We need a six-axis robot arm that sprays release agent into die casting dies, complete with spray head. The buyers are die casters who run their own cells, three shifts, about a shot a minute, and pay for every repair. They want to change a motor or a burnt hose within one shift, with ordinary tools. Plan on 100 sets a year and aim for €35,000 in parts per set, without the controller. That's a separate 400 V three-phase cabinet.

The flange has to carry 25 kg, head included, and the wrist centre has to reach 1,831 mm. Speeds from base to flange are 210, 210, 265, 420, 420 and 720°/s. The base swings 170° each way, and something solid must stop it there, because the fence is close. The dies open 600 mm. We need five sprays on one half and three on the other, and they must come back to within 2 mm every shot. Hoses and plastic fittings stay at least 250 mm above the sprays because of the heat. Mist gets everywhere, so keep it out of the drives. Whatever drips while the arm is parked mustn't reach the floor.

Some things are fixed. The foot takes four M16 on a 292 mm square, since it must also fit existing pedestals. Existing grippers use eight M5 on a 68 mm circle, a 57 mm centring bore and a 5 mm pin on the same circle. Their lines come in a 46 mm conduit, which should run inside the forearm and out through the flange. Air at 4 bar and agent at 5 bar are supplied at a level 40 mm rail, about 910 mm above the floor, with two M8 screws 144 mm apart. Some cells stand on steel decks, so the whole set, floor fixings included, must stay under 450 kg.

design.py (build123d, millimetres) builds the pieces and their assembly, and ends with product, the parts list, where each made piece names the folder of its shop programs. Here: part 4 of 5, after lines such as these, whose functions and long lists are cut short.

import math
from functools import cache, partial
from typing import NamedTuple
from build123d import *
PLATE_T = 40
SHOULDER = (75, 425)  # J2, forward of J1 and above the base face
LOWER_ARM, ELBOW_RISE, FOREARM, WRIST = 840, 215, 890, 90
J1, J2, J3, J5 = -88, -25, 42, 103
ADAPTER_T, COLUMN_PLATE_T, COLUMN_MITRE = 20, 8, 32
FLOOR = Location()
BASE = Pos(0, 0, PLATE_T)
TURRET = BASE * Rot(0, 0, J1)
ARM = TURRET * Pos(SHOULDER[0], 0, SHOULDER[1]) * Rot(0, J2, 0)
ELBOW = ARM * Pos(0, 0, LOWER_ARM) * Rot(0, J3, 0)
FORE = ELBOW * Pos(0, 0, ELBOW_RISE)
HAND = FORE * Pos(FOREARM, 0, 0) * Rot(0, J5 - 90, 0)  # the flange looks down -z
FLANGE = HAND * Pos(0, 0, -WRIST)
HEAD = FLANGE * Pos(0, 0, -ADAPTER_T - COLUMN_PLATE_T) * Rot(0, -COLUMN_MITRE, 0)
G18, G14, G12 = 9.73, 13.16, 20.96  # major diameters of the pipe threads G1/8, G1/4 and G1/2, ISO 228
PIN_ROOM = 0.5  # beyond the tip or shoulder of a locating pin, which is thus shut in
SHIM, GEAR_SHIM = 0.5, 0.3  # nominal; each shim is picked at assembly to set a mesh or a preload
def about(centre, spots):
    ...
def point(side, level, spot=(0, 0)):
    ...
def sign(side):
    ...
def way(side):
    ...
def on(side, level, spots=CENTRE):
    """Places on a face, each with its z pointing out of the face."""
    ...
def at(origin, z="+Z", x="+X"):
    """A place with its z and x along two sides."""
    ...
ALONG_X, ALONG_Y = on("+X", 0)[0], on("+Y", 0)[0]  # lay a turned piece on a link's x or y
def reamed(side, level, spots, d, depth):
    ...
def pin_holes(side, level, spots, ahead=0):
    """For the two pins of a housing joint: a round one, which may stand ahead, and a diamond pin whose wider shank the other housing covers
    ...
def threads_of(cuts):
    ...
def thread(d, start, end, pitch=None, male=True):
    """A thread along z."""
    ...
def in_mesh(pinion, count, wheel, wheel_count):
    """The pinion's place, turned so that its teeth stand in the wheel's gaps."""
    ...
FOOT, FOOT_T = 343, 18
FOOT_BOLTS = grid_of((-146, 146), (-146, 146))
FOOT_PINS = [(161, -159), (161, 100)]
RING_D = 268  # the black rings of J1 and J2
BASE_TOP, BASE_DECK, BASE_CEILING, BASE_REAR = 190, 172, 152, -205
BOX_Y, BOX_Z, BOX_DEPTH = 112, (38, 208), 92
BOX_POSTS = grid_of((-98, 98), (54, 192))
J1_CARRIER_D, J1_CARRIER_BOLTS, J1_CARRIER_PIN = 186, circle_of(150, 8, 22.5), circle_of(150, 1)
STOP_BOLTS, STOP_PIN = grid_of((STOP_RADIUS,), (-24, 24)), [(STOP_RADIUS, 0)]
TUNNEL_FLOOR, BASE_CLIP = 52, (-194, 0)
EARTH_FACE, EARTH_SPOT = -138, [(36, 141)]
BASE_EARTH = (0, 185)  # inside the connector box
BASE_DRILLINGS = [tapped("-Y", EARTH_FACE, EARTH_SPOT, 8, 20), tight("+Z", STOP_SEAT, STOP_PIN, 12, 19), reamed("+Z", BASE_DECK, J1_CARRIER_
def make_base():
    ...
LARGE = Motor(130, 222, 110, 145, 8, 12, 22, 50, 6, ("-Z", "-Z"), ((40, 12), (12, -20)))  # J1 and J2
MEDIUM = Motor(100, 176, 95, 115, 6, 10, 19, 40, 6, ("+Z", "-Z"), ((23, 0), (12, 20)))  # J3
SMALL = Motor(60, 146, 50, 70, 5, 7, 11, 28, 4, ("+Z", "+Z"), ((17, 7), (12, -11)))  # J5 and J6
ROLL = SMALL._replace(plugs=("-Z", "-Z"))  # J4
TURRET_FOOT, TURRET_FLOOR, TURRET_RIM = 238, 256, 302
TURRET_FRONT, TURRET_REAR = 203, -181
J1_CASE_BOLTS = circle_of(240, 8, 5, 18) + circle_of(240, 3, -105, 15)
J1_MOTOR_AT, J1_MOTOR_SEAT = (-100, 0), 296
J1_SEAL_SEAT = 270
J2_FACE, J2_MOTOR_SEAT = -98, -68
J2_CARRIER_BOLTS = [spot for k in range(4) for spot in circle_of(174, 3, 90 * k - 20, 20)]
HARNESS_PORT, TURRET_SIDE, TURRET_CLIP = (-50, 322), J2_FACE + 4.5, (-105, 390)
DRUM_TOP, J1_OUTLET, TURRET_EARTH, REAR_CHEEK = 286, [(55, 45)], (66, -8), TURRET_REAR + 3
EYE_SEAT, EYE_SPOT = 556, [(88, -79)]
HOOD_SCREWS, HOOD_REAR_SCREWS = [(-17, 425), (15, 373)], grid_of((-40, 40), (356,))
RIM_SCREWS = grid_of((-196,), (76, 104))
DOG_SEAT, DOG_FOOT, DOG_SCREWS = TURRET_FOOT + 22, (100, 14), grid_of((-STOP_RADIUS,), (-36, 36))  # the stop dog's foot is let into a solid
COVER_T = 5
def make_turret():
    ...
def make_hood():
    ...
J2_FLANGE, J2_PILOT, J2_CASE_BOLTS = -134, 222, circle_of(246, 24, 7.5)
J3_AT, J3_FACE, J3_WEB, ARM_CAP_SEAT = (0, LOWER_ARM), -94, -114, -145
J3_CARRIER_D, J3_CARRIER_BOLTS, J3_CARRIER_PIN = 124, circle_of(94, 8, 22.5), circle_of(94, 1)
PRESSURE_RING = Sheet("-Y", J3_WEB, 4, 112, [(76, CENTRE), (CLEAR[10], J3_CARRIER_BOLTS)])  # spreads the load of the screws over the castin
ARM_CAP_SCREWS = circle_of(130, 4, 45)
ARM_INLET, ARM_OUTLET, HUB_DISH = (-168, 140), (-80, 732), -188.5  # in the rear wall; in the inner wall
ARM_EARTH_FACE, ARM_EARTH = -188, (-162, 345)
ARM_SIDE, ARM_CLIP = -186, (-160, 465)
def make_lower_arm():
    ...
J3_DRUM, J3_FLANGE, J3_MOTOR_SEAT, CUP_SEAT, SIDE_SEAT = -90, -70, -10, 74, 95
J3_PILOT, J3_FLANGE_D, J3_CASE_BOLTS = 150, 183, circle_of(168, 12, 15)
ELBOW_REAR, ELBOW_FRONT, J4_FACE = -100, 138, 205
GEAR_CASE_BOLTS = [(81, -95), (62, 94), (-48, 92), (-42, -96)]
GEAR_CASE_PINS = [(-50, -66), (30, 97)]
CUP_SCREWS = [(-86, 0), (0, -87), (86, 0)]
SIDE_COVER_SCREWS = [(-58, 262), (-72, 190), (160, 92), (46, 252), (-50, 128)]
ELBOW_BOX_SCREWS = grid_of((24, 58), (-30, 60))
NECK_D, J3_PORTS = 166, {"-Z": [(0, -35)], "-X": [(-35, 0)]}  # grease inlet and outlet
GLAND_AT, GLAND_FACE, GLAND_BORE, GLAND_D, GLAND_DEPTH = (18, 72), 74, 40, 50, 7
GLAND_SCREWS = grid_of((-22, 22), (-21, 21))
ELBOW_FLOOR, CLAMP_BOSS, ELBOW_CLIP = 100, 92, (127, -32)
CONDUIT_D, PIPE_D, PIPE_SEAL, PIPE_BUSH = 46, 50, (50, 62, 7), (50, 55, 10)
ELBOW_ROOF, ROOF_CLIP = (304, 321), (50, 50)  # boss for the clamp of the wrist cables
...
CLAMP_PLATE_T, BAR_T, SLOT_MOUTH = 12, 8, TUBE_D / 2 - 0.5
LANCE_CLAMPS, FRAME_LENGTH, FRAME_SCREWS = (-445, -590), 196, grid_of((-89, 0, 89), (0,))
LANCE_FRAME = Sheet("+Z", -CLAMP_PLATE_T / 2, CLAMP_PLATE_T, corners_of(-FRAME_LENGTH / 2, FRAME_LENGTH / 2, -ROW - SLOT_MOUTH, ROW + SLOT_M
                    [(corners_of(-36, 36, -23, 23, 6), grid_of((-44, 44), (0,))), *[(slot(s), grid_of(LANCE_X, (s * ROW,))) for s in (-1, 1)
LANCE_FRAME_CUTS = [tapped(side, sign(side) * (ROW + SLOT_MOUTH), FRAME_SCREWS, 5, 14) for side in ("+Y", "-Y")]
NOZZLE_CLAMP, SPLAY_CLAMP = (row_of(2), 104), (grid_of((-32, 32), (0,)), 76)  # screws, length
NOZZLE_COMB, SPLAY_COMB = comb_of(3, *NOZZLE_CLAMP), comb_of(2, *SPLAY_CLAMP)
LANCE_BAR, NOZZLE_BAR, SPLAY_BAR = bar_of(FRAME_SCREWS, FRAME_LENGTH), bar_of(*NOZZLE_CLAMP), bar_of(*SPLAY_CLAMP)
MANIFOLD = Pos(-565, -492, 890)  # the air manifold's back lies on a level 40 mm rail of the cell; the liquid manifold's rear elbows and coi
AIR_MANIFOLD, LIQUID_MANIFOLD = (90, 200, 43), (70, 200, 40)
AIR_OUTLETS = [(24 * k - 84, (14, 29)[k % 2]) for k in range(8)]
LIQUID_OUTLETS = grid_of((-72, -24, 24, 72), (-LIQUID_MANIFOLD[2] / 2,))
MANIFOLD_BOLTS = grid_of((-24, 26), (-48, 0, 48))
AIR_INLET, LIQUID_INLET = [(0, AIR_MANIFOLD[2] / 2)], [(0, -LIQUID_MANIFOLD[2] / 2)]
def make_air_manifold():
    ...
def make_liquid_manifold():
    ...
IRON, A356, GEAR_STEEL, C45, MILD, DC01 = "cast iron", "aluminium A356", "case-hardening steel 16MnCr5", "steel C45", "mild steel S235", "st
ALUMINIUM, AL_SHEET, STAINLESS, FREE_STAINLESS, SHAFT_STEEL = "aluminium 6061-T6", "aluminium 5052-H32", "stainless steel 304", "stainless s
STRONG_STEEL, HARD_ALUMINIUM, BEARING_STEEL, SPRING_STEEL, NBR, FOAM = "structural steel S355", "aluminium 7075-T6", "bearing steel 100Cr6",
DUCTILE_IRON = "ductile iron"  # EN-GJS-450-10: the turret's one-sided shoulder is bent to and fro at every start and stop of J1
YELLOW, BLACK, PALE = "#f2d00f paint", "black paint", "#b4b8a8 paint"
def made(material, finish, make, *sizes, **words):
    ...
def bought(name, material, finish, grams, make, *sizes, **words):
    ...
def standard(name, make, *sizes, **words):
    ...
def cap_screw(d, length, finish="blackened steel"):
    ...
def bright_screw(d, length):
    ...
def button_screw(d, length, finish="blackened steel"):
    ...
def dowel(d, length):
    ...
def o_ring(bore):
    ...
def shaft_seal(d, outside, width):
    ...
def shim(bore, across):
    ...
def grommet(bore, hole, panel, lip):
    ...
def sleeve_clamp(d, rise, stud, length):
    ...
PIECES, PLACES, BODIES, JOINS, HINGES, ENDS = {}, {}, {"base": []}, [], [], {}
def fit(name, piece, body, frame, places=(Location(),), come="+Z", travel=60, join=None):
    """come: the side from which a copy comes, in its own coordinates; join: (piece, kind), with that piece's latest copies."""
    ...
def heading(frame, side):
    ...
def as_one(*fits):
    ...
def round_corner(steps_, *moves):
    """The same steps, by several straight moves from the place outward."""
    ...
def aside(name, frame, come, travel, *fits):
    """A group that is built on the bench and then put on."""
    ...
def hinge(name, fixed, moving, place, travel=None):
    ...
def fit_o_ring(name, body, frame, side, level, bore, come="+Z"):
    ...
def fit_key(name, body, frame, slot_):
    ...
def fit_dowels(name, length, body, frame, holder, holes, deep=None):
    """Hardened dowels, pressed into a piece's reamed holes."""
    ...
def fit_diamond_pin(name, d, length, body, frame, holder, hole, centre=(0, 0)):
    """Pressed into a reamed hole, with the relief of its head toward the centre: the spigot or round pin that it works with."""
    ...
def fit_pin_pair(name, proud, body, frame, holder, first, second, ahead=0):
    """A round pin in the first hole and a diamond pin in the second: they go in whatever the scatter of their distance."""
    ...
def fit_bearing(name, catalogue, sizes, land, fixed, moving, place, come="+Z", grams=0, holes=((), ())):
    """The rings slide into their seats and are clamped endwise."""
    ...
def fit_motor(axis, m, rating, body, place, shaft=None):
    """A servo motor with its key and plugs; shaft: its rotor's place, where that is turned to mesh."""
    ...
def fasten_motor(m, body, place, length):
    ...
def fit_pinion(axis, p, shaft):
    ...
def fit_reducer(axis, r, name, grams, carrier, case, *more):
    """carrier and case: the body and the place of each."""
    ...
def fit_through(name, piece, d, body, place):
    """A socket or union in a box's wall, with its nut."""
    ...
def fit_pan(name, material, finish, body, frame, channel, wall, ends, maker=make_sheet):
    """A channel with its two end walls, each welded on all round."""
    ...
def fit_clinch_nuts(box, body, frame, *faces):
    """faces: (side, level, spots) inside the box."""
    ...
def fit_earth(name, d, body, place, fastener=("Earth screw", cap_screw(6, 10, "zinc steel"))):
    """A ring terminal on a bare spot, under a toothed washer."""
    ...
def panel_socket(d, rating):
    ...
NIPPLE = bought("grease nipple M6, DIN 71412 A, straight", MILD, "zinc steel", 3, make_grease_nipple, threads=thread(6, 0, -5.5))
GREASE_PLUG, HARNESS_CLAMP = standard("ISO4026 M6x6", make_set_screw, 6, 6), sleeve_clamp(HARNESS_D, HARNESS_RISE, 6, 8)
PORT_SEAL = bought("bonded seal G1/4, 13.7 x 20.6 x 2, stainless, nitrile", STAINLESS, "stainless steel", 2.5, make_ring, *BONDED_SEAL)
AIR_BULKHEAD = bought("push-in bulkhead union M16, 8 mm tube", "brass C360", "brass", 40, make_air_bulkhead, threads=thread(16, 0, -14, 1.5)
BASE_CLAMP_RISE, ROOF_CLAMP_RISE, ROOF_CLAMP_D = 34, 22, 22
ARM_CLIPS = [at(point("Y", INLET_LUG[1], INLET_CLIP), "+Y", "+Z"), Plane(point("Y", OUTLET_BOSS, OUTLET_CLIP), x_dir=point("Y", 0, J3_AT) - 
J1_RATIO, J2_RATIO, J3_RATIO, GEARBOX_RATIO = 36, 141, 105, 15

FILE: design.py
def build_base():
    name = f"hollow cycloidal reducer {J1_RATIO}:1, 980 N m, with main bearings"
    hinge("J1", "base", "turret", BASE * Pos(0, 0, 208), [-170 - J1, 170 - J1])
    hinge("J1 input", "turret", "J1 input", BASE * Pos(0, 0, 234))
    board = BASE * at((BOX_BACK + BOARD_POST, *BOARD_AT), "+X", "+Y")
    earth, box_earth = BASE * at((BASE_REAR, *BASE_EARTH), "-X", "-Z"), BASE * at(point("Y", SHEET_T + CLINCH_T - BOX_Y, *BOX_EARTH), "+Y", "+Z")
    ENDS["board"] = "base", board
    return [
        fit("Mounting plate", made(MILD, PALE, make_heavy_plate, MOUNTING_PLATE, MOUNTING_PLATE_CUTS), "base", FLOOR),
        fit("Base pin", dowel(10, 60), "base", FLOOR, on("+Z", PLATE_T - 12, FOOT_PINS), join=("Mounting plate", "press")),
        aside("base", BASE, "+Z", 80,
              fit_reducer("J1", J1_REDUCER, name, 19500, ("base", BASE), ("turret", TURRET),
                          fit("J1 reducer input", bought(name, GEAR_STEEL, "steel", 1500, make_j1_input, threads=threads_of(J1_INPUT_CUTS)), "J1 input", TURRET)),
              fit("Cable tube", made(C45, "blackened steel", make_cable_tube), "base", BASE, come="-Z", travel=130),
              fit("Cable tube screw", cap_screw(5, 12), "base", BASE, on("-Z", BASE_DECK - 5, J1_TUBE_BOLTS)),
              fit("Base", made(IRON, BLACK, make_base), "base", BASE, come="-Z", travel=100),
              fit("J1 carrier screw", cap_screw(12, 40), "base", BASE, on("-Z", BASE_CEILING, J1_CARRIER_BOLTS), travel=200)),
        fit("Base bolt", cap_screw(16, 45), "base", BASE, on("+Z", FOOT_T, FOOT_BOLTS)),
        fit("Packing", made(MILD, BLACK, make_sheet, PACKING), "base", BASE, on("+Z", 0, CLAMPS)),
        fit("Clamp plate", made(MILD, PALE, make_heavy_plate, CLAMP_PLATE), "base", BASE, on("+Z", PACKING_T, CLAMPS)),
        fit_dowels("Stop block pin", 30, "base", BASE, "Base", BASE_DRILLINGS[1]),
        fit("Stop block", made(STRONG_STEEL, BLACK, make_sheet, STOP_BLOCK, STOP_BLOCK_CUTS), "base", BASE),
        fit("Stop block screw", cap_screw(10, 35), "base", BASE, on("+Z", STOP_FOOT, STOP_BOLTS)),
        fit("Base earth screw", cap_screw(8, 12, "zinc steel"), "base", BASE, on("-Y", EARTH_FACE, EARTH_SPOT)),
        fit("Grease plug", GREASE_PLUG, "turret", TURRET, on("-Y", -RING_D / 2, J1_FILLER), travel=10),
        fit("Box post", bought(f"hexagon stand-off M6 x {BOX_POST}, male-female", MILD, "zinc steel", 60, make_box_post, threads=thread(6, 0, -9) + thread(6, BOX_POST, BOX_POST - 13, male=False)),
            "base", BASE, on("-X", BASE_REAR, BOX_POSTS)),
        fit_earth("base", 6, "base", earth),
        fit("Base harness clamp", sleeve_clamp(48, BASE_CLAMP_RISE, 6, 8), "base", BASE, [at((*BASE_CLIP, TUNNEL_FLOOR), "+Z", "+Y")], travel=12),
        fit("Box gasket", made(NBR, "black rubber", make_sheet, BOX_GASKET), "base", BASE, come="-X", travel=120),
        aside("connector box", BASE, "-X", 120,
              fit_pan("Connector box", DC01, BLACK, "base", BASE, *CONNECTOR_BOX),
              fit_clinch_nuts("Connector box", "base", BASE, ("+Y", SHEET_T - BOX_Y, GUARD_SCREWS + BOX_EARTH), ("-Y", BOX_Y - SHEET_T, GUARD_SCREWS), ("+X", BOX_BACK + SHEET_T, about(BATTERY_AT, BATTERY_SCREWS))),
              fit("Box earth screw", button_screw(4, 10, "zinc steel"), "base", BASE, on("-Y", -BOX_Y, BOX_EARTH)),
              fit_earth("box", 4, "base", box_earth, ("Earth nut", standard("ISO4032 M4", make_nut, 4, 7, 3.2))),
              fit("Board post", standard(f"STANDOFF M3x{BOARD_POST}", make_ring, 3, 4.2, BOARD_POST), "base", board, on("+Z", -BOARD_POST, BOARD_SCREWS), come="-Z", join=("Connector box", "press")),
              fit("Battery board", made("FR4", "green plastic", make_battery_board), "base", board, travel=100),
              fit("Board screw", cap_screw(3, 6, "zinc steel"), "base", board, on("+Z", BOARD[2], BOARD_SCREWS), travel=100),
              fit_through("Power socket", panel_socket(63, "500 V, 6 poles of 46 A and 31 of 23 A"), 63, "base", BASE * at((BOX_BACK, *POWER_PORT), "-X", "+Y")),
              fit_through("Signal socket", panel_socket(25, "37 poles, 60 V 3 A"), 25, "base", BASE * at((BOX_BACK, *SIGNAL_PORT), "-X", "+Y")),
              fit_through("User socket", panel_socket(25, "19 poles, 60 V 3 A"), 25, "base", BASE * at((BOX_BACK, *IO_PORT), "-X", "+Y")),
              fit_through("Air union", AIR_BULKHEAD, 16, "base", BASE * at((BOX_BACK, *AIR_PORT), "-X", "+Y")),
              fit_through("Valve socket", panel_socket(16, "4 poles, 60 V 3 A"), 16, "base", BASE * on("+Y", BOX_Y, [VALVE_PORT])[0]),
              fit("Battery case", bought("battery box with screw lid and 4 D cells, 6 V", "ABS", "black plastic", 680, make_battery_case), "base", BASE, on("-X", BOX_BACK, [BATTERY_AT])),
              fit("Battery case screw", button_screw(4, 8), "base", BASE, on("-X", BOX_BACK - 3, about(BATTERY_AT, BATTERY_SCREWS)), travel=90)),
        fit("Connector box screw", cap_screw(6, 12), "base", BASE, on("-X", BOX_BACK, BOX_POSTS)),
        fit("Plate bolt", bought("socket cap anchor bolt M20 x 100, class 10.9, with its floor anchor", SHAFT_STEEL, "blackened steel", 300, make_cap_screw, 20, PLATE_GRIP, threads=thread(20, -48, -PLATE_GRIP)),
            "base", BASE, on("+Z", PACKING_T + CLAMP_T, PLATE_BOLTS), travel=200),
        fit("Connector guard", made(DC01, "#e3e612 paint", make_brushed_sheet, GUARD), "base", BASE, travel=200),
        fit("Guard screw", button_screw(4, 6, "zinc steel"), "base", BASE, on("-Y", -GUARD_Y - SHEET_T, GUARD_SCREWS) + on("+Y", GUARD_Y + SHEET_T, GUARD_SCREWS)),
    ]


def build_shoulder():
    j1, j2 = TURRET * at((*J1_MOTOR_AT, J1_MOTOR_SEAT), "+Z", "+Y"), TURRET * at((SHOULDER[0], J2_MOTOR_SEAT, SHOULDER[1]), "+Y")
    j1_shaft, carrier = in_mesh(j1, J1_PINION.teeth.count, TURRET, CENTRE_TEETH.count), TURRET * Pos(SHOULDER[0], 0, SHOULDER[1]) * ALONG_Y
    name = f"cycloidal reducer {J2_RATIO}:1, 1600 N m, with main bearings"
    earth = ARM * at((ARM_EARTH_FACE, *ARM_EARTH), "-X", "-Z")
    hinge("J2", "turret", "lower arm", carrier * Pos(0, 0, J2_RING), [-100 - J2, 160 - J2])
    return [
        fit("Centre gear", made(GEAR_STEEL, "steel", make_centre_gear), "J1 input", TURRET),
        fit("Centre gear screw", cap_screw(5, 20), "J1 input", TURRET, on("+Z", CENTRE_TEETH.end - 6, CENTRE_GEAR_BOLTS)),
        aside("turret", TURRET, "+Z", 100,
              fit("Turret", made(DUCTILE_IRON, YELLOW, make_turret), "turret", TURRET),
              fit("J1 seal", shaft_seal(J1_TUBE_D, 90, 10), "turret", TURRET, on("-Z", J1_SEAL_SEAT + 10), join=("Turret", "press")),
              fit("Grease plug", GREASE_PLUG, "turret", TURRET, on("+Z", DRUM_TOP, J1_OUTLET)),
              fit_earth("turret", 6, "turret", TURRET * at((*TURRET_EARTH, DRUM_TOP), "+Z", "-Y")),
              fit("Harness clamp", HARNESS_CLAMP, "turret", TURRET, on("-Y", TURRET_SIDE, [TURRET_CLIP])),
              fit("Stop dog", made(SHAFT_STEEL, "blackened steel", make_sheet, STOP_DOG, STOP_DOG_CUTS), "turret", TURRET, come="-Z"),
              fit("Stop dog screw", cap_screw(12, 35), "turret", TURRET, on("-Z", DOG_SHOULDER, DOG_SCREWS))),
        fit("J1 case screw", cap_screw(10, 35), "turret", TURRET, on("+Z", TURRET_FLOOR, J1_CASE_BOLTS), travel=350),
        aside("J1 motor", j1, "+Z", 200, fit_motor("J1", LARGE, "3.8 kW, 12 N m", "turret", j1, j1_shaft), fit_pinion("J1", J1_PINION, j1_shaft)),
        fasten_motor(LARGE, "turret", j1, 25),
        aside("lower arm", ARM, "-Y", 100,
              fit_reducer("J2", J2_REDUCER, name, 22000, ("turret", carrier), ("lower arm", ARM * ALONG_Y)),
              fit("Lower arm", made(A356, YELLOW, make_lower_arm), "lower arm", ARM, come="-Y"),
              fit("Grease plug", GREASE_PLUG, "lower arm", ARM, on("-Y", HUB_DISH)),
              fit_earth("lower arm", 6, "lower arm", earth),
              fit("Harness clip", bought(f"rubber-lined P-clip {HARNESS_D} x 15, M6, DIN 3016", MILD, "zinc steel", 28, make_harness_clip), "lower arm", ARM, ARM_CLIPS, travel=80),
              fit("Harness clip screw", cap_screw(6, 12), "lower arm", ARM, [clip * Pos(0, 0, CLIP_T) for clip in ARM_CLIPS], travel=80),
              fit("J2 ring screw", cap_screw(8, 30), "lower arm", ARM, on("+Y", J2_RING, J2_CASE_BOLTS)),
              fit("Grease nipple", NIPPLE, "lower arm", ARM * ALONG_Y, on("+X", RING_D / 2, J2_NIPPLE))),
        fit("J2 carrier screw", cap_screw(10, 45), "turret", carrier, on("+Z", J2_MOTOR_SEAT, J2_CARRIER_BOLTS)),
        aside("J2 motor", j2, "+Z", 150, fit_motor("J2", LARGE, "3.8 kW, 12 N m", "turret", j2),
              fit("J2 input gear", bought(name, GEAR_STEEL, "steel", 800, make_input_gear, LARGE, 40, 104), "J2 rotor", j2, come="-Z"),
              fit("J2 draw screw", cap_screw(6, 60), "J2 rotor", j2, on("-Z", -96), travel=80)),
        fasten_motor(LARGE, "turret", j2, 25),
        fit("Eye bolt", bought("eye bolt DIN580 M16, 700 kg", MILD, "zinc steel", 280, make_eye_bolt, threads=thread(16, 0, -27)), "turret", TURRET, on("+Z", EYE_SEAT, EYE_SPOT)),
        fit("Harness bracket", made(MILD, BLACK, make_sheet, HARNESS_BRACKET, HARNESS_BRACKET_CUTS), "turret", TURRET),
        fit("Harness bracket screw", cap_screw(5, 10), "turret", TURRET, on("+Z", TURRET_RIM + HARNESS_BRACKET.t, RIM_SCREWS), travel=120),
        fit("Hood cushion", bought("rubber washer 6.4 x 18 x 4", NBR, "black rubber", 1, make_ring, 6.4, 18, 4), "turret", TURRET, on("-X", REAR_CHEEK + 0.5, HOOD_REAR_SCREWS)),
        fit("Hood", made(A356, YELLOW, make_hood), "turret", TURRET, travel=300),
        fit("Hood screw", button_screw(6, 16), "turret", TURRET, on("+X", TURRET_FRONT + COVER_T, HOOD_SCREWS) + on("-X", TURRET_REAR - COVER_T, HOOD_REAR_SCREWS)),
    ]

def build_elbow():
    j3, name = ELBOW * at((0, J3_MOTOR_SEAT, 0), "+Y", "+Z") * Rot(0, 0, -45), f"cycloidal reducer {J3_RATIO}:1, 600 N m, with main bearings"
    hinge("J3", "lower arm", "elbow", ELBOW * at((0, J3_FLANGE, 0), "+Y"), [-190 - J3, 85 - J3])
    return [
        aside("elbow", ELBOW, "+Y", 100,
              fit_reducer("J3", J3_REDUCER, name, 8900, ("lower arm", ARM * Pos(0, 0, LOWER_ARM) * ALONG_Y), ("elbow", ELBOW * ALONG_Y)),
              fit("Elbow housing", made(A356, YELLOW, make_elbow_housing), "elbow", ELBOW, come="+Y", travel=80),
              *[fit("Grease plug", GREASE_PLUG, "elbow", ELBOW, on(side, -NECK_D / 2, spots)) for side, spots in J3_PORTS.items()],
              fit("J3 ring screw", cap_screw(6, 25), "elbow", ELBOW, on("-Y", J3_RING, J3_CASE_BOLTS))),
        fit("Pressure ring", made(C45, "blackened steel", make_sheet, PRESSURE_RING), "lower arm", ARM * Pos(0, 0, LOWER_ARM), come="-Y"),
        fit("J3 carrier screw", cap_screw(10, 40), "lower arm", ARM, on("-Y", J3_WEB - PRESSURE_RING.t, about(J3_AT, J3_CARRIER_BOLTS)), travel=80),
        fit("Arm cap", made(AL_SHEET, YELLOW, make_sheet, ARM_CAP), "lower arm", ARM * Pos(0, 0, LOWER_ARM), come="-Y"),
        fit("Arm cap screw", button_screw(4, 10), "lower arm", ARM, on("-Y", ARM_CAP_SEAT - ARM_CAP.t, about(J3_AT, ARM_CAP_SCREWS))),
        aside("J3 motor", j3, "+Z", 190, fit_motor("J3", MEDIUM, "2.2 kW, 7 N m", "elbow", j3),
              fit("J3 input gear", bought(name, GEAR_STEEL, "steel", 300, make_input_gear, MEDIUM, 32, 70), "J3 rotor", j3, come="-Z"),
              fit("J3 draw screw", cap_screw(6, 35), "J3 rotor", j3, on("-Z", -62))),
        fasten_motor(MEDIUM, "elbow", j3, 20),
    ]


def build_forearm():
    roll, gearbox, gland = FORE * ALONG_X, FORE * at((ELBOW_FRONT, *J4_MOTOR_AT), "-X", "+Y"), ELBOW * Pos(0, *GLAND_AT)
    j4, output = gearbox * Pos(0, 0, GEARBOX_LENGTH), in_mesh(gearbox, J4_PINION_TEETH.count, roll, J4_TEETH.count)
    name = f"planetary gearbox 60 frame, {GEARBOX_RATIO}:1, 55 N m, 5 arcmin, with taper roller output bearings for 5 kN radial load"
    hinge("J4", "elbow", "forearm", roll * Pos(0, 0, J4_BEARING_AT + 11), [-200, 200])
    hinge("J4 pinion", "elbow", "J4 pinion", gearbox * Pos(0, 0, 15))
    return [
        round_corner(fit("Wrist cable clamp", sleeve_clamp(ROOF_CLAMP_D, ROOF_CLAMP_RISE, 6, 8), "elbow", ELBOW, [at((*ROOF_CLIP, ELBOW_ROOF[0]), "-Z", "+Y")]), heading(ELBOW, (0, 0, -32)), heading(ELBOW, (160, 0, 0))),
        aside("forearm", FORE, "+X", 260,
              fit("Forearm", made(A356, YELLOW, make_forearm), "forearm", FORE),
              fit("Conduit grommet", grommet(PIPE_D, PIPE_D + 6, BULKHEAD[1] - BULKHEAD[0], 3), "forearm", roll, on("+Z", BULKHEAD[1]), come="-Z", join=("Forearm", "snap")),
              fit("Seal sleeve", made(FREE_STAINLESS, "stainless steel", make_seal_sleeve), "forearm", roll, come="-Z", join=("Forearm", "glue")),
              aside("seal ring", FORE, "-X", 40,
                    fit("Seal ring", made(ALUMINIUM, "black anodised aluminium", make_seal_ring), "elbow", roll),
                    fit("Joint seal", shaft_seal(*BIG_SEAL), "elbow", roll, on("-Z", FOREARM_ROOT - 2), come="-Z", join=("Seal ring", "press"))),
              fit_bearing("J4 bearing", "crossed roller bearing 80 x 165 x 22, through holes in both rings, 33 kN", J4_BEARING, 118, "elbow", "forearm", roll * Pos(0, 0, J4_BEARING_AT), "-Z",
                          grams=2600, holes=(J4_INNER_BOLTS, J4_OUTER_BOLTS)),
              fit("Lead guide", made(NBR, "black rubber", make_sheet, LEAD_GUIDE), "forearm", roll, come="-Z", join=("J4 bearing inner ring", "press")),
              fit("J4 gear", made(GEAR_STEEL, "steel", make_j4_gear), "forearm", roll, come="-Z"),
              fit("J4 gear screw", cap_screw(5, 55), "forearm", roll, on("-Z", J4_SCREW_SEAT, J4_INNER_BOLTS), travel=80),
              aside("gear case", FORE, "-X", 80,
                    fit("Gear case", made(A356, YELLOW, make_gear_case), "elbow", FORE),
                    fit("Hub seal", shaft_seal(80, 100, 10), "elbow", roll, on("+Z", J4_CHAMBER - 10), travel=80, join=("Gear case", "press")),
                    fit_pin_pair("Housing", 9, "elbow", roll, "Gear case", *pin_holes("-Z", ELBOW_FRONT, GEAR_CASE_PINS))),
              fit("J4 bearing screw", cap_screw(5, 55), "elbow", roll, on("-Z", ELBOW_FRONT + 18, J4_OUTER_BOLTS), travel=80),
              fit("Eccentric ring", made(C45, "steel", make_sheet, eccentric_blank()), "elbow", gearbox * Pos(THROW, 0, -ECCENTRIC_SEAT)),
              fit("Eccentric lock screw", button_screw(5, 12), "elbow", FORE, on("-X", ELBOW_FRONT + ECCENTRIC_SEAT - PILOT_LENGTH, ECCENTRIC_LOCK)),
              aside("J4 gearbox", gearbox, "+Z", 60,
                    as_one(fit("Gearbox housing", bought(name, ALUMINIUM, "aluminium", 800, make_gearbox_housing), "elbow", gearbox),
                           fit("Gearbox output", bought(name, GEAR_STEEL, "steel", 320, make_gearbox_output, threads=threads_of(GEARBOX_CUTS)), "J4 pinion", output),
                           fit("Gearbox input", bought(name, GEAR_STEEL, "steel", 70, make_gearbox_input), "J4 rotor", gearbox)),
                    fit_key("J4 pinion key", "J4 pinion", output, GEARBOX_KEY),
                    fit("J4 pinion", made(GEAR_STEEL, "steel", make_j4_pinion), "J4 pinion", output, come="-Z"),  # slides on over the key; its screw, set with thread lock, clamps it to the shoulder
                    fit("J4 pinion washer", made(SHAFT_STEEL, "steel", make_end_plate, J4_PLATE), "J4 pinion", output, on("-Z", J4_PINION_TEETH.start)),
                    fit("J4 pinion screw", button_screw(6, 16), "J4 pinion", output, on("-Z", J4_PINION_TEETH.start - J4_PLATE_T))),
              aside("J4 motor", j4, "+Z", 60, fit_motor("J4", ROLL, "0.6 kW, 1.9 N m", "elbow", j4)),
              fasten_motor(ROLL, "elbow", j4, 90)),
        fit("Gear case screw", cap_screw(8, 70), "elbow", roll, on("+Z", J4_FACE - 10, GEAR_CASE_BOLTS), travel=100),
        fit("Pipe bush", bought("polymer plain bearing bush 50 x 55 x 10", "acetal (POM)", "grey plastic", 6, make_ring, PIPE_D + RUNNING, *PIPE_BUSH[1:]), "elbow", roll, on("+Z", ELBOW_REAR + PIPE_SEAL[2]),
            come="-Z", join=("Elbow housing", "press")),
        fit("Through pipe", made(STAINLESS, "stainless steel", make_through_pipe), "forearm", roll, come="-Z", travel=680),
        fit("Pipe screw", bright_screw(5, 16), "forearm", FORE, on("-Y", PIPE_SCREW_SEAT, PIPE_SCREW), travel=140),
        fit("Pipe seal", shaft_seal(*PIPE_SEAL), "elbow", roll, on("+Z", ELBOW_REAR), come="-Z", join=("Elbow housing", "press")),
        fit("Gland insert", made(NBR, "black rubber", make_sheet, GLAND_INSERT), "elbow", gland, come="+X", travel=140, join=("Elbow housing", "press")),
        fit("Gland plate", made(STAINLESS, "stainless steel", make_sheet, GLAND_PLATE), "elbow", gland, come="+X", travel=140),
        fit("Gland screw", bright_screw(4, 12), "elbow", gland, on("+X", GLAND_FACE + GLAND_PLATE.t, GLAND_SCREWS), travel=140),
        round_corner(fit("Harness clamp", HARNESS_CLAMP, "elbow", ELBOW, on("-Z", CLAMP_BOSS, [ELBOW_CLIP])), heading(ELBOW, (0, 0, -12)), heading(ELBOW, (160, 0, 0))),
        fit("Grease plug", GREASE_PLUG, "elbow", FORE, on("-Y", J4_PORT_FACE, J4_PORTS), travel=20),
        fit("Cup gasket", made(NBR, "black rubber", make_sheet, CUP_GASKET), "elbow", ELBOW, come="+Y", travel=140),
        fit("Motor cup", made(A356, YELLOW, make_motor_cup), "elbow", ELBOW, come="+Y", travel=140),
        fit("Motor cup screw", cap_screw(5, 16), "elbow", ELBOW, on("+Y", CUP_SCREW_SEAT, CUP_SCREWS), travel=150),
        fit("Side gasket", made(NBR, "black rubber", make_sheet, SIDE_GASKET), "elbow", ELBOW, come="+Y", travel=140),
        fit("Side cover", made(A356, "#26262c paint", make_side_cover), "elbow", ELBOW, come="+Y", travel=140),
        fit("Side cover screw", cap_screw(5, 16), "elbow", ELBOW, on("+Y", SIDE_FOOT + SIDE_FLANGE, SIDE_COVER_SCREWS), travel=120),
        aside("elbow box", ELBOW, "-X", 60,
              fit_pan("Elbow box", DC01, BLACK, "elbow", ELBOW, *ELBOW_BOX),
              fit("Box grommet", grommet(19, 25, SHEET_T, 3), "elbow", ELBOW, on("+X", ELBOW_REAR, [ELBOW_BOX_PORT]), join=("Elbow box", "snap")),
              fit("Box doubler", made(AL_SHEET, "aluminium", make_sheet, BOX_DOUBLER), "elbow", ELBOW, come="-X", travel=70),
              fit_clinch_nuts("Elbow box", "elbow", ELBOW, ("+Y", ELBOW_BOX_Y[0] + SHEET_T, LID_SCREWS), ("-Y", ELBOW_BOX_Y[1] - SHEET_T, LID_SCREWS)),
              fit_through("Tool socket", panel_socket(25, "12 poles, 60 V 3 A"), 25, "elbow", ELBOW * on("+Y", ELBOW_BOX_Y[1], [USER_PORT])[0]),
              fit_through("Air union", AIR_BULKHEAD, 16, "elbow", ELBOW * on("+Y", ELBOW_BOX_Y[1], [USER_AIR_PORT])[0])),
        fit("Elbow box screw", cap_screw(6, 16), "elbow", ELBOW, on("-X", BOX_DOUBLER.level - BOX_DOUBLER.t, ELBOW_BOX_SCREWS), travel=80),
        aside("box lid", ELBOW, "-X", 80,
              fit("Box lid", made(DC01, BLACK, make_sheet, BOX_LID), "elbow", ELBOW),
              fit("Lid gasket", made(FOAM, "black rubber", make_sheet, LID_GASKET), "elbow", ELBOW, come="+X", join=("Box lid", "glue"))),
        fit("Box lid screw", button_screw(4, 6, "zinc steel"), "elbow", ELBOW, on("-Y", LID_Y[0] - SHEET_T, LID_SCREWS) + on("+Y", LID_Y[1] + SHEET_T, LID_SCREWS)),
    ]


HYPOIDS = {axis: f"hypoid reducer gear set {HYPOID_RATIO}:1, {HYPOID_D} mm, lapped pair, {ring}" for axis, ring in (("J5", "flanged ring"), ("J6", "ring with splined hub"))}  # drawn without teeth
ANGULAR = "angular contact ball bearing 7005 A, 25 x 47 x 12, static 7.4 kN"
TAPER = "taper roller bearing 30202, 15 x 35 x 11.75"
NEEDLES = "drawn cup needle bearing HK1816, 18 x 24 x 16, 11.2 kN, static 17 kN"
ROLLERS = "crossed roller bearing 70 x 100 x 13, split outer ring, 27.7 kN"
GEAR_SHIM_RING = made(SPRING_STEEL, "steel", make_sheet, RING_SHIM)


def wrist_train(axis, spot, pinion, teeth):
    """Motor, spur stage and hypoid pinion of J5 or J6; the inner shim sets the pinion's depth, the outer one the preload."""
    body, shaft, motor = f"{axis} shaft", FORE * at((0, *spot), "+X", "+Y"), FORE * at((WRIST_JOINT - MOTOR_PLATE.t, MOTOR_Y, spot[1]), "-X", "-Y")
    plate, rotor = motor * Rot(0, 180, 0), in_mesh(motor, pinion.teeth.count, shaft, teeth.count)
    hinge(body, "forearm", body, shaft * Pos(0, 0, SPUR_FLOOR + 6))
    inner, outer = shaft * on("-Z", SHAFT_BEARING_FLOOR - SHIM)[0], shaft * on("+Z", SPUR_FLOOR + SHIM)[0]
    taper = lambda place, come: as_one(fit("Shaft bearing inner ring", bought(TAPER, BEARING_STEEL, "steel", 33, make_taper_cone), body, place, come=come),
                                       fit("Shaft bearing outer ring", bought(TAPER, BEARING_STEEL, "steel", 22, make_taper_cup), "forearm", place, come=come))
    return sum([
        fit("Pinion bearing", bought(NEEDLES, BEARING_STEEL, "steel", 18, make_ring, *PINION_BEARING), "forearm", shaft, on("-Z", PINION_WEB[1] - 0.5), travel=190, join=("Wrist case", "press")),
        fit("Pinion shim", shim(25, SHAFT_BEARING[1]), "forearm", shaft, on("-Z", SHAFT_BEARING_FLOOR)),
        aside(body, FORE, "-X", 220,
              fit(f"{axis} hypoid pinion", bought(HYPOIDS[axis], GEAR_STEEL, "steel", 340, make_hypoid_pinion, threads=threads_of(SHAFT_CUTS)), body, shaft),
              taper(inner, "+Z"), taper(outer, "-Z"), fit_key("Drive shaft key", body, shaft, SHAFT_KEY)),
        fit("Pinion shim", shim(25, SHAFT_BEARING[1]), "forearm", shaft, on("-Z", SPUR_FLOOR + SHIM)),
        fit("Keeper", made(STRONG_STEEL, "blackened steel", make_sheet, KEEPER, KEEPER_CUTS), "forearm", shaft, come="-Z"),
        fit("Keeper screw", cap_screw(4, 12), "forearm", shaft, on("-Z", SPUR_FLOOR - KEEPER.t, KEEPER_SCREWS)),
        fit(f"{axis} gear", made(GEAR_STEEL, "steel", make_shaft_gear, teeth), body, shaft, come="-Z"),
        fit("Gear washer", made(SHAFT_STEEL, "steel", make_end_plate, END_PLATE), body, shaft, on("-Z", SPUR_FACE)),
        fit("Gear screw", cap_screw(5, 16), body, shaft, on("-Z", SPUR_FACE - END_PLATE_T)),
        fit_pin_pair("Motor plate", MOTOR_PLATE.t - PIN_ROOM, "forearm", plate, "Wrist case", *[reamed("-Z", MOTOR_PLATE.t, [spot], 4, 6 + PIN_ROOM) for spot in MOTOR_PLATE_PINS]),
        fit("Motor plate", made(ALUMINIUM, "aluminium", make_sheet, MOTOR_PLATE, MOTOR_PLATE_CUTS), "forearm", plate, come="-Z"),
        aside(f"{axis} motor", motor, "+Z", 60, fit_motor(axis, SMALL, "0.6 kW, 1.9 N m", "forearm", motor, rotor), fit_pinion(axis, pinion, rotor)),
        fasten_motor(SMALL, "forearm", motor, 25),
    ], [])

def build_wrist():
    case, tilt = FORE * at((FOREARM, 0, 0), "+Y"), HAND * ALONG_Y
    cross, mitre = HAND * at((0, 0, 0), "+Y", "-Z") * Rot(0, 0, MITRE_PHASE), made(SHAFT_STEEL, "steel", make_mitre_gear)
    hinge("J5", "forearm", "wrist", case * Pos(0, 0, J5_BEARING_AT - 6), [-140 - J5, 140 - J5])
    hinge("J6", "wrist", "tool", HAND * Pos(0, 0, J6_BEARING_AT - 6), [-270, 270])
    hinge("J6 cross", "wrist", "J6 cross", tilt * Pos(0, 0, J5_BEARING_AT))
    return [
        aside("wrist case", FORE, "+X", 220,
              fit("Wrist case", made(A356, BLACK, make_wrist_case), "forearm", FORE),
              fit_pin_pair("Housing", 9, "forearm", FORE, "Wrist case", *WRIST_PIN_HOLES, WRIST_PIN_AHEAD),
              fit_bearing("Wrist bearing", ROLLERS, WRIST_BEARING, 82, "forearm", "wrist", case * Pos(0, 0, J5_BEARING_AT - WRIST_BEARING[2]), grams=350),
              fit("Retainer", made(C45, "blackened steel", make_retainer), "forearm", case),
              fit("Retainer screw", cap_screw(4, 12), "forearm", case, on("+Z", RETAINER_SEAT, RETAINER_SCREWS)),
              fit("Joint seal", shaft_seal(*BIG_SEAL), "forearm", case, on("-Z", CASE_FACE), come="-Z", join=("Wrist case", "press")),
              aside("tilt hub", tilt, "+Z", 80,
                    fit("Tilt hub", made(C45, "dark nickel", make_tilt_hub), "wrist", tilt),
                    fit_diamond_pin("Hypoid ring pin", 5, 14, "wrist", tilt, "Tilt hub", TILT_HUB_CUTS[1]),
                    fit_bearing("Cross bearing", ANGULAR, CROSS_BEARING, 35.5, "wrist", "J6 cross", tilt * Pos(0, 0, HUB_END), "-Z", grams=78),
                    fit("Cross spacer", made(C45, "steel", make_cross_spacer), "J6 cross", tilt),
                    fit_bearing("Cross bearing", ANGULAR, CROSS_BEARING, 35.5, "wrist", "J6 cross", tilt * Pos(0, 0, SPACER_ENDS[1]), grams=78),
                    fit("Cross shim", shim(CROSS_BEARING[0], 35), "J6 cross", tilt, on("+Z", EAR_BACK)),
                    aside("cross shaft", cross, "+Z", 70,
                          fit("Cross shaft", made(SHAFT_STEEL, "steel", make_cross_shaft), "J6 cross", cross),
                          fit("Mitre gear", mitre, "J6 cross", cross),
                          fit_dowels("Mitre gear pin", 12, "J6 cross", cross, "Cross shaft", CROSS_SHAFT_CUTS[-1], 6),
                          fit("Mitre gear screw", cap_screw(3, 12), "J6 cross", cross, on("+Z", MITRE_WEB, MITRE_BOLTS)))),
              fit("Gear shim", GEAR_SHIM_RING, "wrist", tilt, on("-Z", J5_BEARING_AT - WRIST_BEARING[2])),
              fit("J5 hypoid ring", bought(HYPOIDS["J5"], GEAR_STEEL, "steel", 350, make_j5_hypoid_ring), "wrist", tilt, come="-Z"),
              fit("Hypoid ring screw", cap_screw(5, 16), "wrist", tilt, on("-Z", J5_RING_WEB, J5_RING_BOLTS)),
              wrist_train("J5", SHAFTS[0], J5_PINION, J5_TEETH),
              wrist_train("J6", SHAFTS[1], J6_PINION, J6_TEETH),
              fit("Cross shim", shim(CROSS_BEARING[0], 35), "J6 cross", tilt, on("-Z", HUB_END)),
              fit("J6 hypoid ring", bought(HYPOIDS["J6"], GEAR_STEEL, "steel", 510, make_j6_hypoid_ring), "J6 cross", cross, come="-Z"),
              fit("Cross shaft washer", made(SHAFT_STEEL, "steel", make_end_plate, CROSS_PLATE), "J6 cross", cross, on("-Z", CROSS_END)),
              fit("Cross shaft screw", button_screw(8, 16), "J6 cross", cross, on("-Z", CROSS_END - CROSS_PLATE_T)),
              fit("Wrist cover", made(AL_SHEET, BLACK, make_sheet, WRIST_COVER), "forearm", FORE, come="-Y"),
              fit("Wrist cover screw", button_screw(4, 10), "forearm", FORE, on("-Y", CASE_BACK - WRIST_COVER.t, CASE_COVER_SCREWS))),
        round_corner(fit("Wrist screw", cap_screw(6, 25), "forearm", FORE, on("+X", WRIST_JOINT + 14, WRIST_BOLTS[:1])), heading(FORE, (40, 0, 0)), heading(FORE, (0, 0, 80))),
        fit("Wrist screw", cap_screw(6, 25), "forearm", FORE, on("+X", WRIST_JOINT + 14, WRIST_BOLTS[1:]), travel=330),
        fit("Grease nipple", NIPPLE, "forearm", FORE, on("+X", WRIST_JOINT + 14, FLANGE_NIPPLE) + on("+Z", CASE_TOP, HYPOID_INLET)),
        fit("Grease plug", GREASE_PLUG, "forearm", FORE, on("-Z", CASE_BOTTOM + 2, HYPOID_OUTLET), travel=20),
        fit("Grease way plug", standard("ISO4026 M5x5", make_set_screw, 5, 5), "forearm", FORE, on("+Y", INNER_WALL, GREASE_WAYS), travel=20),
        fit("Hatch gasket", made(NBR, "black rubber", make_sheet, HATCH_GASKET), "forearm", FORE, come="-Y"),
        fit("Hatch cover", made(AL_SHEET, YELLOW, make_sheet, HATCH_COVER), "forearm", FORE, come="-Y"),
        fit("Hatch screw", button_screw(4, 12), "forearm", FORE, on("-Y", HATCH_COVER.level - HATCH_COVER.t, HATCH_SCREWS)),
        fit_o_ring("Ear O-ring", "wrist", tilt, "+Z", EAR_BACK, EAR_O_RING),
        aside("wrist housing", HAND, "+Y", 60,
              fit("Wrist housing", made(A356, BLACK, make_wrist_housing), "wrist", HAND),
              fit("Bore seal", shaft_seal(*BORE_SEAL), "wrist", HAND, on("-Z", GEAR_ROOM + BORE_SEAL[2]), join=("Wrist housing", "press")),
              aside("flange", HAND, "-Z", 60,
                    fit("Tool flange", made(C45, "dark nickel", make_tool_flange), "tool", HAND),
                    fit_bearing("Wrist bearing", ROLLERS, WRIST_BEARING, 82, "wrist", "tool", HAND * Pos(0, 0, J6_BEARING_FOOT), grams=350),
                    fit("Bearing liner", made(C45, "steel", make_bearing_liner), "wrist", HAND),
                    fit("Gear shim", GEAR_SHIM_RING, "tool", HAND, on("+Z", J6_BEARING_AT)),
                    fit("Mitre gear", mitre, "tool", HAND),
                    fit_dowels("Mitre gear pin", 12, "tool", HAND, "Tool flange", TOOL_FLANGE_CUTS[-1]),
                    fit("Mitre gear screw", cap_screw(3, 12), "tool", HAND, on("+Z", MITRE_WEB, MITRE_BOLTS)),
                    fit("Seal collar", made(FREE_STAINLESS, "stainless steel", make_seal_collar), "tool", HAND, join=("Mitre gear", "press")),
                    fit_diamond_pin("Flange pin", 5, 12, "tool", HAND, "Tool flange", TOOL_FLANGE_CUTS[1])),
              aside("bearing cap", HAND, "-Z", 60,
                    fit("Bearing cap", made(ALUMINIUM, BLACK, make_bearing_cap), "wrist", HAND),
                    fit("Hub seal", shaft_seal(FLANGE_D, 100, 10), "wrist", HAND, on("+Z", CAP_FOOT), come="-Z", join=("Bearing cap", "press"))),
              fit("Bearing cap screw", cap_screw(4, 25), "wrist", HAND, on("-Z", CAP_FOOT, CAP_SCREWS)),
              fit("Barrel screw", cap_screw(5, 8, "zinc steel"), "wrist", HAND, on("+Z", BARREL_TOP, BARREL_SCREWS)),
              fit("Grease nipple", NIPPLE, "wrist", HAND, on("+X", 52, WRIST_NIPPLE))),
        fit("Ear screw", cap_screw(5, 25), "wrist", HAND, on("+Y", EAR_SEAT, EAR_BOLTS)),
        fit("Flange grommet", bought(f"rubber bush for {CONDUIT_D} mm conduit, {WRIST_BORE} hole", NBR, "black rubber", 12, make_ring, CONDUIT_D, WRIST_BORE + 1.2, 12), "tool", FLANGE, on("-Z", 17),
            join=("Tool flange", "press")),
    ]


def lance(x, y, level, *_):
    return aside(f"lance {x} {y}", HEAD, "-Z", 30,
                 fit("Coupling", made(STAINLESS, "stainless steel", make_coupling, threads=thread(G14, 2.5, 9)), "tool", HEAD * Pos(x, y, COUPLING_TOP)),
                 fit(f"Lance {lance_to(level).first} mm", made(STAINLESS, "stainless steel", make_tube, lance_to(level)), "tool", HEAD * at((x, y, LANCE_TOP), "+X", "-Z"), come="+X", join=("Coupling", "braze")))


def spray_line(x, y, level, name, branch, ahead, bend):
    """Elbow, branch, union and nozzle at the foot of a lance."""
    start = HEAD * Plane(Vector(x, y, level) + way(ahead) * ELBOW_STOP, x_dir=way(ahead), z_dir=way(ahead).cross(way(bend))).location
    union = start * branch.end * Pos(0, 0, -UNION_STOP)
    number = [line[:2] for line in SPRAY_LINES if line[2] == level].index((x, y)) + 1
    JOINS.append([f"Tube elbow-{len(PLACES.get('Tube elbow', ())) + 1}", f"Lance {lance_to(level).first} mm-{number}", "crimp"])  # a cutting ring, drawn in by its nut
    return sum([
        fit("Tube elbow", bought("stainless compression elbow, 12 mm tube", STAINLESS, "#3a383b paint", 85, make_tube_elbow), "tool", HEAD * at((x, y, level), "+Z", ahead), come="-Z", travel=22),
        fit(name, made(STAINLESS, "stainless steel", make_tube, branch), "tool", start, come="+X", travel=22, join=("Tube elbow", "crimp")),
        fit("Union", bought("stainless compression union, 12 mm tube to G1/4 female", STAINLESS, "#3a383b paint", 90, make_union, threads=thread(G14, UNION_LENGTH, UNION_LENGTH - 12, male=False)), "tool", union, join=(name, "crimp")),
        fit("Port seal", PORT_SEAL, "tool", union, on("+Z", UNION_LENGTH)),
        fit("Nozzle", made(FREE_STAINLESS, "stainless steel", make_nozzle), "tool", union, on("-Z", UNION_LENGTH + BONDED_SEAL[2]), come="-Z"),
    ], [])


def push_in_elbow(d, size, tube):
    return bought(f"resin one-touch elbow {size} for {tube} mm tube, 10 bar", "PBT-GF30", "black plastic", 2.5 * tube, make_push_in_elbow, d, threads=thread(d, 0, -7))


AIR_ELBOW, LIQUID_ELBOW = push_in_elbow(G14, "G1/4", TUBE_D), push_in_elbow(G18, "G1/8", LIQUID_D)


def build_head():
    mixers = [Pos(x, y, MIXER_TOP) * Rot(0, 0, 180 * (y < 0)) for x, y in LANCE_SPOTS]
    plate, bright = FLANGE * Pos(0, 0, -ADAPTER_T), partial(made, ALUMINIUM, "aluminium")
    lance_bars = [at((0, sign(side) * (ROW + TUBE_D / 2), z), side) for z in LANCE_CLAMPS for side in ("+Y", "-Y")]
    combs, splay = [at((s * NOZZLE_CLAMP_X, ROW, TIERS[1]), "-X", "+Z") for s in (1, -1)], at((NOZZLE_CLAMP_X, -ROW, sum(SPLAYED_TIERS) / 2), "-X", "+Z")
    bar = at((0, TUBE_D / 2, 0), "+Y")
    return [
        fit("Adapter", bright(make_adapter), "tool", FLANGE, come="-Z"),
        fit("Adapter screw", cap_screw(5, 20), "tool", FLANGE, on("-Z", 10 - ADAPTER_T, FLANGE_BOLTS)),
        aside("column", FLANGE, "-Z", 40,
              fit("Column", bright(make_column), "tool", HEAD),
              fit("Column plate", bright(make_sheet, COLUMN_PLATE, COLUMN_PLATE_CUTS), "tool", plate, join=("Column", "weld")),
              fit("Hose bracket", bright(make_sheet, HOSE_BRACKET, HOSE_BRACKET_CUTS), "tool", HEAD, come="-Y", join=("Column", "weld")),
              fit("Column foot", bright(make_sheet, COLUMN_FOOT), "tool", HEAD, come="-Z", join=("Column", "weld"))),
        fit("Column plate screw", bright_screw(6, 20), "tool", plate, on("-Z", -COLUMN_PLATE_T, ADAPTER_BOLTS)),
        fit("Head plate", bright(make_head_plate), "tool", HEAD * Pos(0, 0, MIXER_TOP), come="-Z"),
        fit("Column foot screw", bright_screw(6, 20), "tool", HEAD, on("+Z", HEAD_TOP + COLUMN_FOOT.t, COLUMN_BOLTS)),
        fit("Jet O-ring", o_ring(5), "tool", HEAD, on("-Z", MIXER_TOP - GROOVE[1] / 2, LANCE_SPOTS)),
        fit("Mixing block", bright(make_mixing_block, threads=threads_of(MIXER_CUTS)), "tool", HEAD, mixers, come="-Z"),
        fit("Mixing block screw", bright_screw(4, 45), "tool", HEAD, [mixer * place for mixer in mixers for place in on("-Z", -MIXER[2], MIXER_SCREWS)]),
        fit("Air elbow", AIR_ELBOW, "tool", HEAD, [mixer * at((0, MIXER[1] / 2, MIXER_PORT), "+Y", "+Z") for mixer in mixers]),
        fit("Check valve", bought("push-in check valve G1/8, 4 mm tube, 10 bar", "brass C360", "nickel", 22, make_check_valve, threads=thread(G18, 0, -6)), "tool", HEAD, on("+Z", HEAD_TOP, LANCE_SPOTS)),
        fit("Port seal", PORT_SEAL, "tool", HEAD, on("-Z", MIXER_TOP - MIXER[2], LANCE_SPOTS)),
        *[lance(*line) for line in SPRAY_LINES],
        *[fit("Lance frame", bright(make_sheet, LANCE_FRAME, LANCE_FRAME_CUTS), "tool", HEAD * Pos(0, 0, z), come="-Z", travel=320) for z in LANCE_CLAMPS],
        fit("Lance bar", bright(make_sheet, *LANCE_BAR), "tool", HEAD, lance_bars),
        fit("Clamp screw", bright_screw(5, 20), "tool", HEAD, [place * screw for place in lance_bars for screw in on("+Z", BAR_T, FRAME_SCREWS)]),
        *[spray_line(*line) for line in SPRAY_LINES[:2]],
        fit("Splay comb", bright(make_sheet, *SPLAY_COMB), "tool", HEAD * splay, come="-Y"),
        fit("Splay bar", bright(make_sheet, *SPLAY_BAR), "tool", HEAD * splay * bar),
        fit("Clamp screw", bright_screw(5, 20), "tool", HEAD * splay * bar, on("+Z", BAR_T, SPLAY_CLAMP[0])),
        *[spray_line(*line) for line in SPRAY_LINES[2:]],
        fit("Nozzle comb", bright(make_sheet, *NOZZLE_COMB), "tool", HEAD, combs, come="-Y", travel=15),
        fit("Nozzle bar", bright(make_sheet, *NOZZLE_BAR), "tool", HEAD, [comb * bar for comb in combs]),
        fit("Clamp screw", bright_screw(5, 20), "tool", HEAD, [comb * bar * screw for comb in combs for screw in on("+Z", BAR_T, NOZZLE_CLAMP[0])]),
        fit("Hose post", made(HARD_ALUMINIUM, "aluminium", make_sheet, HOSE_POST, HOSE_POST_CUTS), "tool", HEAD, come="-X"),
        fit("Hose post screw", bright_screw(6, 25), "tool", HEAD, on("+X", HOSE_BRACKET.level, POST_SCREWS)),
    ]


def build_cell():
    valve = bought("solenoid valve 2/2 for manifold mounting, inlet G1/2, 24 V DC 8 W, closed at rest", "brass C360", "black plastic", 420, make_solenoid_valve)
    valves = [at((x, AIR_MANIFOLD[1] / 2, z), "+Y", coil) for (x, z), coil in zip(AIR_INLET + LIQUID_INLET, ("+Z", "-X"))]
    clamp = sleeve_clamp(SLEEVE_D, SLEEVE_RISE, 6, 8)
    return [
        fit("Sleeve clamp", clamp, "lower arm", ARM, on("-Y", ARM_SIDE, [ARM_CLIP])),
        fit("Sleeve clamp", clamp, "forearm", FORE, on("-Y", FOREARM_SIDE, [FOREARM_CLIP])),
        aside("drip tray", FLOOR, "-Y", 60,
              fit_pan("Drip tray", STAINLESS, "stainless steel", "base", FLOOR, *TRAY, make_brushed_sheet),
              fit("Tray beam", made(STAINLESS, "stainless steel", make_brushed_sheet, TRAY_BEAM), "base", FLOOR, come="-Z", join=("Drip tray", "weld")),
              fit("Tray bracket", made(STAINLESS, "stainless steel", make_sheet, TRAY_BRACKET), "base", FLOOR, come="+Y", join=("Tray beam", "weld")),
              fit("Drain chute", made(STAINLESS, "stainless steel", make_brushed_sheet, DRAIN_CHUTE), "base", CHUTE_PLACE, join=("Tray bracket", "weld"))),
        fit("Tray screw", cap_screw(8, 20), "base", FLOOR, on("-Y", TRAY_START, TRAY_SCREWS)),
        fit("Air manifold", made(ALUMINIUM, "aluminium", make_air_manifold), "base", MANIFOLD),
        fit("Liquid manifold", made(ALUMINIUM, "aluminium", make_liquid_manifold), "base", MANIFOLD, come="-Z"),
        fit("Manifold screw", bright_screw(6, 55), "base", MANIFOLD, on("+Z", AIR_MANIFOLD[2], MANIFOLD_BOLTS), travel=70),
        fit("Liquid elbow", LIQUID_ELBOW, "base", MANIFOLD, [at((sign(side) * LIQUID_MANIFOLD[0] / 2, *spot), side, "-Z") for side in ("+X", "-X") for spot in LIQUID_OUTLETS]),
        fit("Air elbow", AIR_ELBOW, "base", MANIFOLD, [at((AIR_MANIFOLD[0] / 2, *spot), "+X", "-Z") for spot in AIR_OUTLETS]),
        *[fit_o_ring("Valve O-ring", "base", MANIFOLD * place, "-Z", 0, VALVE_O_RING, come="-Z") for place in valves],
        fit("Solenoid valve", valve, "base", MANIFOLD, valves),
        fit("Valve screw", bright_screw(4, 60), "base", MANIFOLD, [place * screw for place in valves for screw in on("+Z", VALVE_LENGTH, VALVE_SCREWS)]),
    ]


# ---------------------------------------------------------------- harness and hoses
# A stop of a line is (body, point) or (body, point, direction).

FRAMES = {"base": BASE, "turret": TURRET, "lower arm": ARM, "elbow": ELBOW, "forearm": FORE, "wrist": HAND, "tool": HEAD}


def via(body, *points):
    """Stops in a link's own coordinates; a fourth entry is the side toward which the line runs there."""
    return [(body, (FRAMES[body] * Pos(*p[:3])).position, *[heading(FRAMES[body], side) for side in p[3:]]) for p in points]


def leaving(body, place, spot=(0, 0)):
    return [(body, (place * Pos(*spot)).position, heading(place, "+Z"))]


def entering(body, place):
    return [(body, place.position, heading(place, "-Z"))]


def clipped(clip, side):
    eye = ARM * clip * Pos(point("Y", 0, CLIP_EYE))
    return [("lower arm", eye.position, heading(eye, side))]


def bowed(start, end):
    """The stops of one even bend, from a point of a link to a stop that has its direction."""
    body, place, ahead = end[0]
    arc = Edge.make_tangent_arc(place, -ahead, via(body, start)[0][1])
    return [(body, arc @ (k / 8), -(arc % (k / 8))) for k in range(8, 0, -1)]


def faired(stops):
    """Gives every stop its direction, that of the circle through it and its neighbours."""
    chords = [b[1] - a[1] for a, b in zip(stops, stops[1:])]
    return [stop if len(stop) > 2 else (*stop, (a / a.length ** 2 + b / b.length ** 2).normalized()) for stop, a, b in zip(stops, chords[:1] + chords, chords + chords[-1:])]


def strand(stops, spot, across=Vector(1, 0, 0)):
    """One line of a bundle, beside the bundle's middle."""
    line = []
    for body, middle, ahead in faired(stops):
        across = (across - ahead * across.dot(ahead)).normalized()
        line.append((body, middle + across * spot[0] + ahead.cross(across) * spot[1], ahead))
    return line


def cable(name, d, stops, finish="black rubber"):
    return {"name": name, "d": d, "finish": finish, "through": [list(stop) for stop in faired(stops)]}


RISER = via("turret", (-8, 0, 292, "+Z"), (-13, 40, 349), (-27, 102, 366), (-47, 135, 399), (-47, 105, 481), (-7, -11, 430), (-18, -36, 344))
SHOULDER_LOOP = (  # 1,090 long from clamp to clip, so that it flexes on 3.5 diameters or more; it unrolls on to the hub as the arm leans forward
    via("turret", (-35, -76, 318), (-66, -103, 319), (-97, -113, 346), (*point("Y", TURRET_SIDE - HARNESS_RISE, TURRET_CLIP), "+Z"), (-147, -114, 517), (-252, -114, 601), (-384, -116, 627), (-501, -128, 569))
    + via("lower arm", (-519, -155, 262), (-443, -170, 157), (-311, -170, 133)) + clipped(ARM_CLIPS[0], "+Y") + via("lower arm", (-129, -169, 147), (-90, -171, 218)))
ARM_RUN = via("lower arm", (-86, -161, 344), (-85, -151, 468), (-78, -146, 595), (-76, -142, 660))
ELBOW_LOOP = (  # 655 long from clip to clamp, of which J3's range needs 600; it lies round the drum, between arm and housing
    via("lower arm", (-77, -130, 709), (-82, -93, 739)) + clipped(ARM_CLIPS[1], "-Y") + via("lower arm", (-140, -78, 843))
    + via("elbow", (-128, -72, 128), (0, -74, 170), (100, -77, 108, (0.6, 0, -0.8)), (119, -64, 83), (*point("Z", CLAMP_BOSS - HARNESS_RISE, ELBOW_CLIP), "+Y")))
TRUNK = RISER + SHOULDER_LOOP + ARM_RUN + ELBOW_LOOP
USER_LEAD, AIR_LINE = 7, 8
J4_LOOP_END = -32  # where the wrist cables turn back in the elbow
TRUNK_LAY = {"Tool socket on elbow": 5, "J5 encoder": 36, "J5 power": 79, "J3 encoder": 122, "J4 encoder": 150, "J4 power": 193, "J6 encoder": 235, "J6 power": 278, "Air union on elbow": 327}  # angles round "J3 power"
USER_BRANCH = via("elbow", (131, 10, 30), (124, 15, -45), (84, 10, -99), (-20, 18, -121), (ELBOW_REAR + 6, *ELBOW_BOX_PORT, "-X"))
VALVE_BRANCH = via("base", (-322, -128, 335), (-296, -108, 268), (-265, -68, 232), (-242, 7, 228), (-244, 95, 228))
SLEEVE = (via("base", (-490, -410, 434), (-480, -344, 368), (-450, -266, 316), (-380, -158, 296), (-310, -35, 341))
          + via("lower arm", (-205, -272, 135), (*point("Y", ARM_SIDE - SLEEVE_RISE, ARM_CLIP), "+Z"), (-206, -238, 620), (-162, -232, 718), (-60, -226, 714), (80, -216, 642))
          + via("forearm", (345, -205, -280), (448, -205, -195), (455, -201, -84), (452, -200, -54), (*point("Y", FOREARM_SIDE - SLEEVE_RISE, FOREARM_CLIP), "+Z"), (470, -200, 90), (550, -200, 194), (616, -207, 242))
          + via("tool", (-24, -229, 428), (17, -243, 374), (20, -241, 300), (20, -239, 200), (20, -240, 32), (20, -219, -32)))

CONDUIT = (via("elbow", (PIPE_ENDS[0], 0, ELBOW_RISE, "+X"), (ELBOW_FRONT, 0, ELBOW_RISE, "+X")) + via("forearm", (PIPE_ENDS[1], 0, 0, "+X"), (545, 0, 8), (624, 0, 41), (709, 0, 67), (779, 0, 72), (832, 0, 59))
           + via("wrist", (0, 0, -30, "-Z")) + [("tool", FLANGE.position, heading(FLANGE, "-Z"))])
BARE = via("base", (-492, -478, 556))  # where the hoses gather under the manifolds
BRANCHES = {ROW: via("tool", (31, -186, -68), (50, -123, -108), (55, -14, -149)), -ROW: via("tool", (8, -196, -72), (14, -150, -130), (26, -108, -186))}
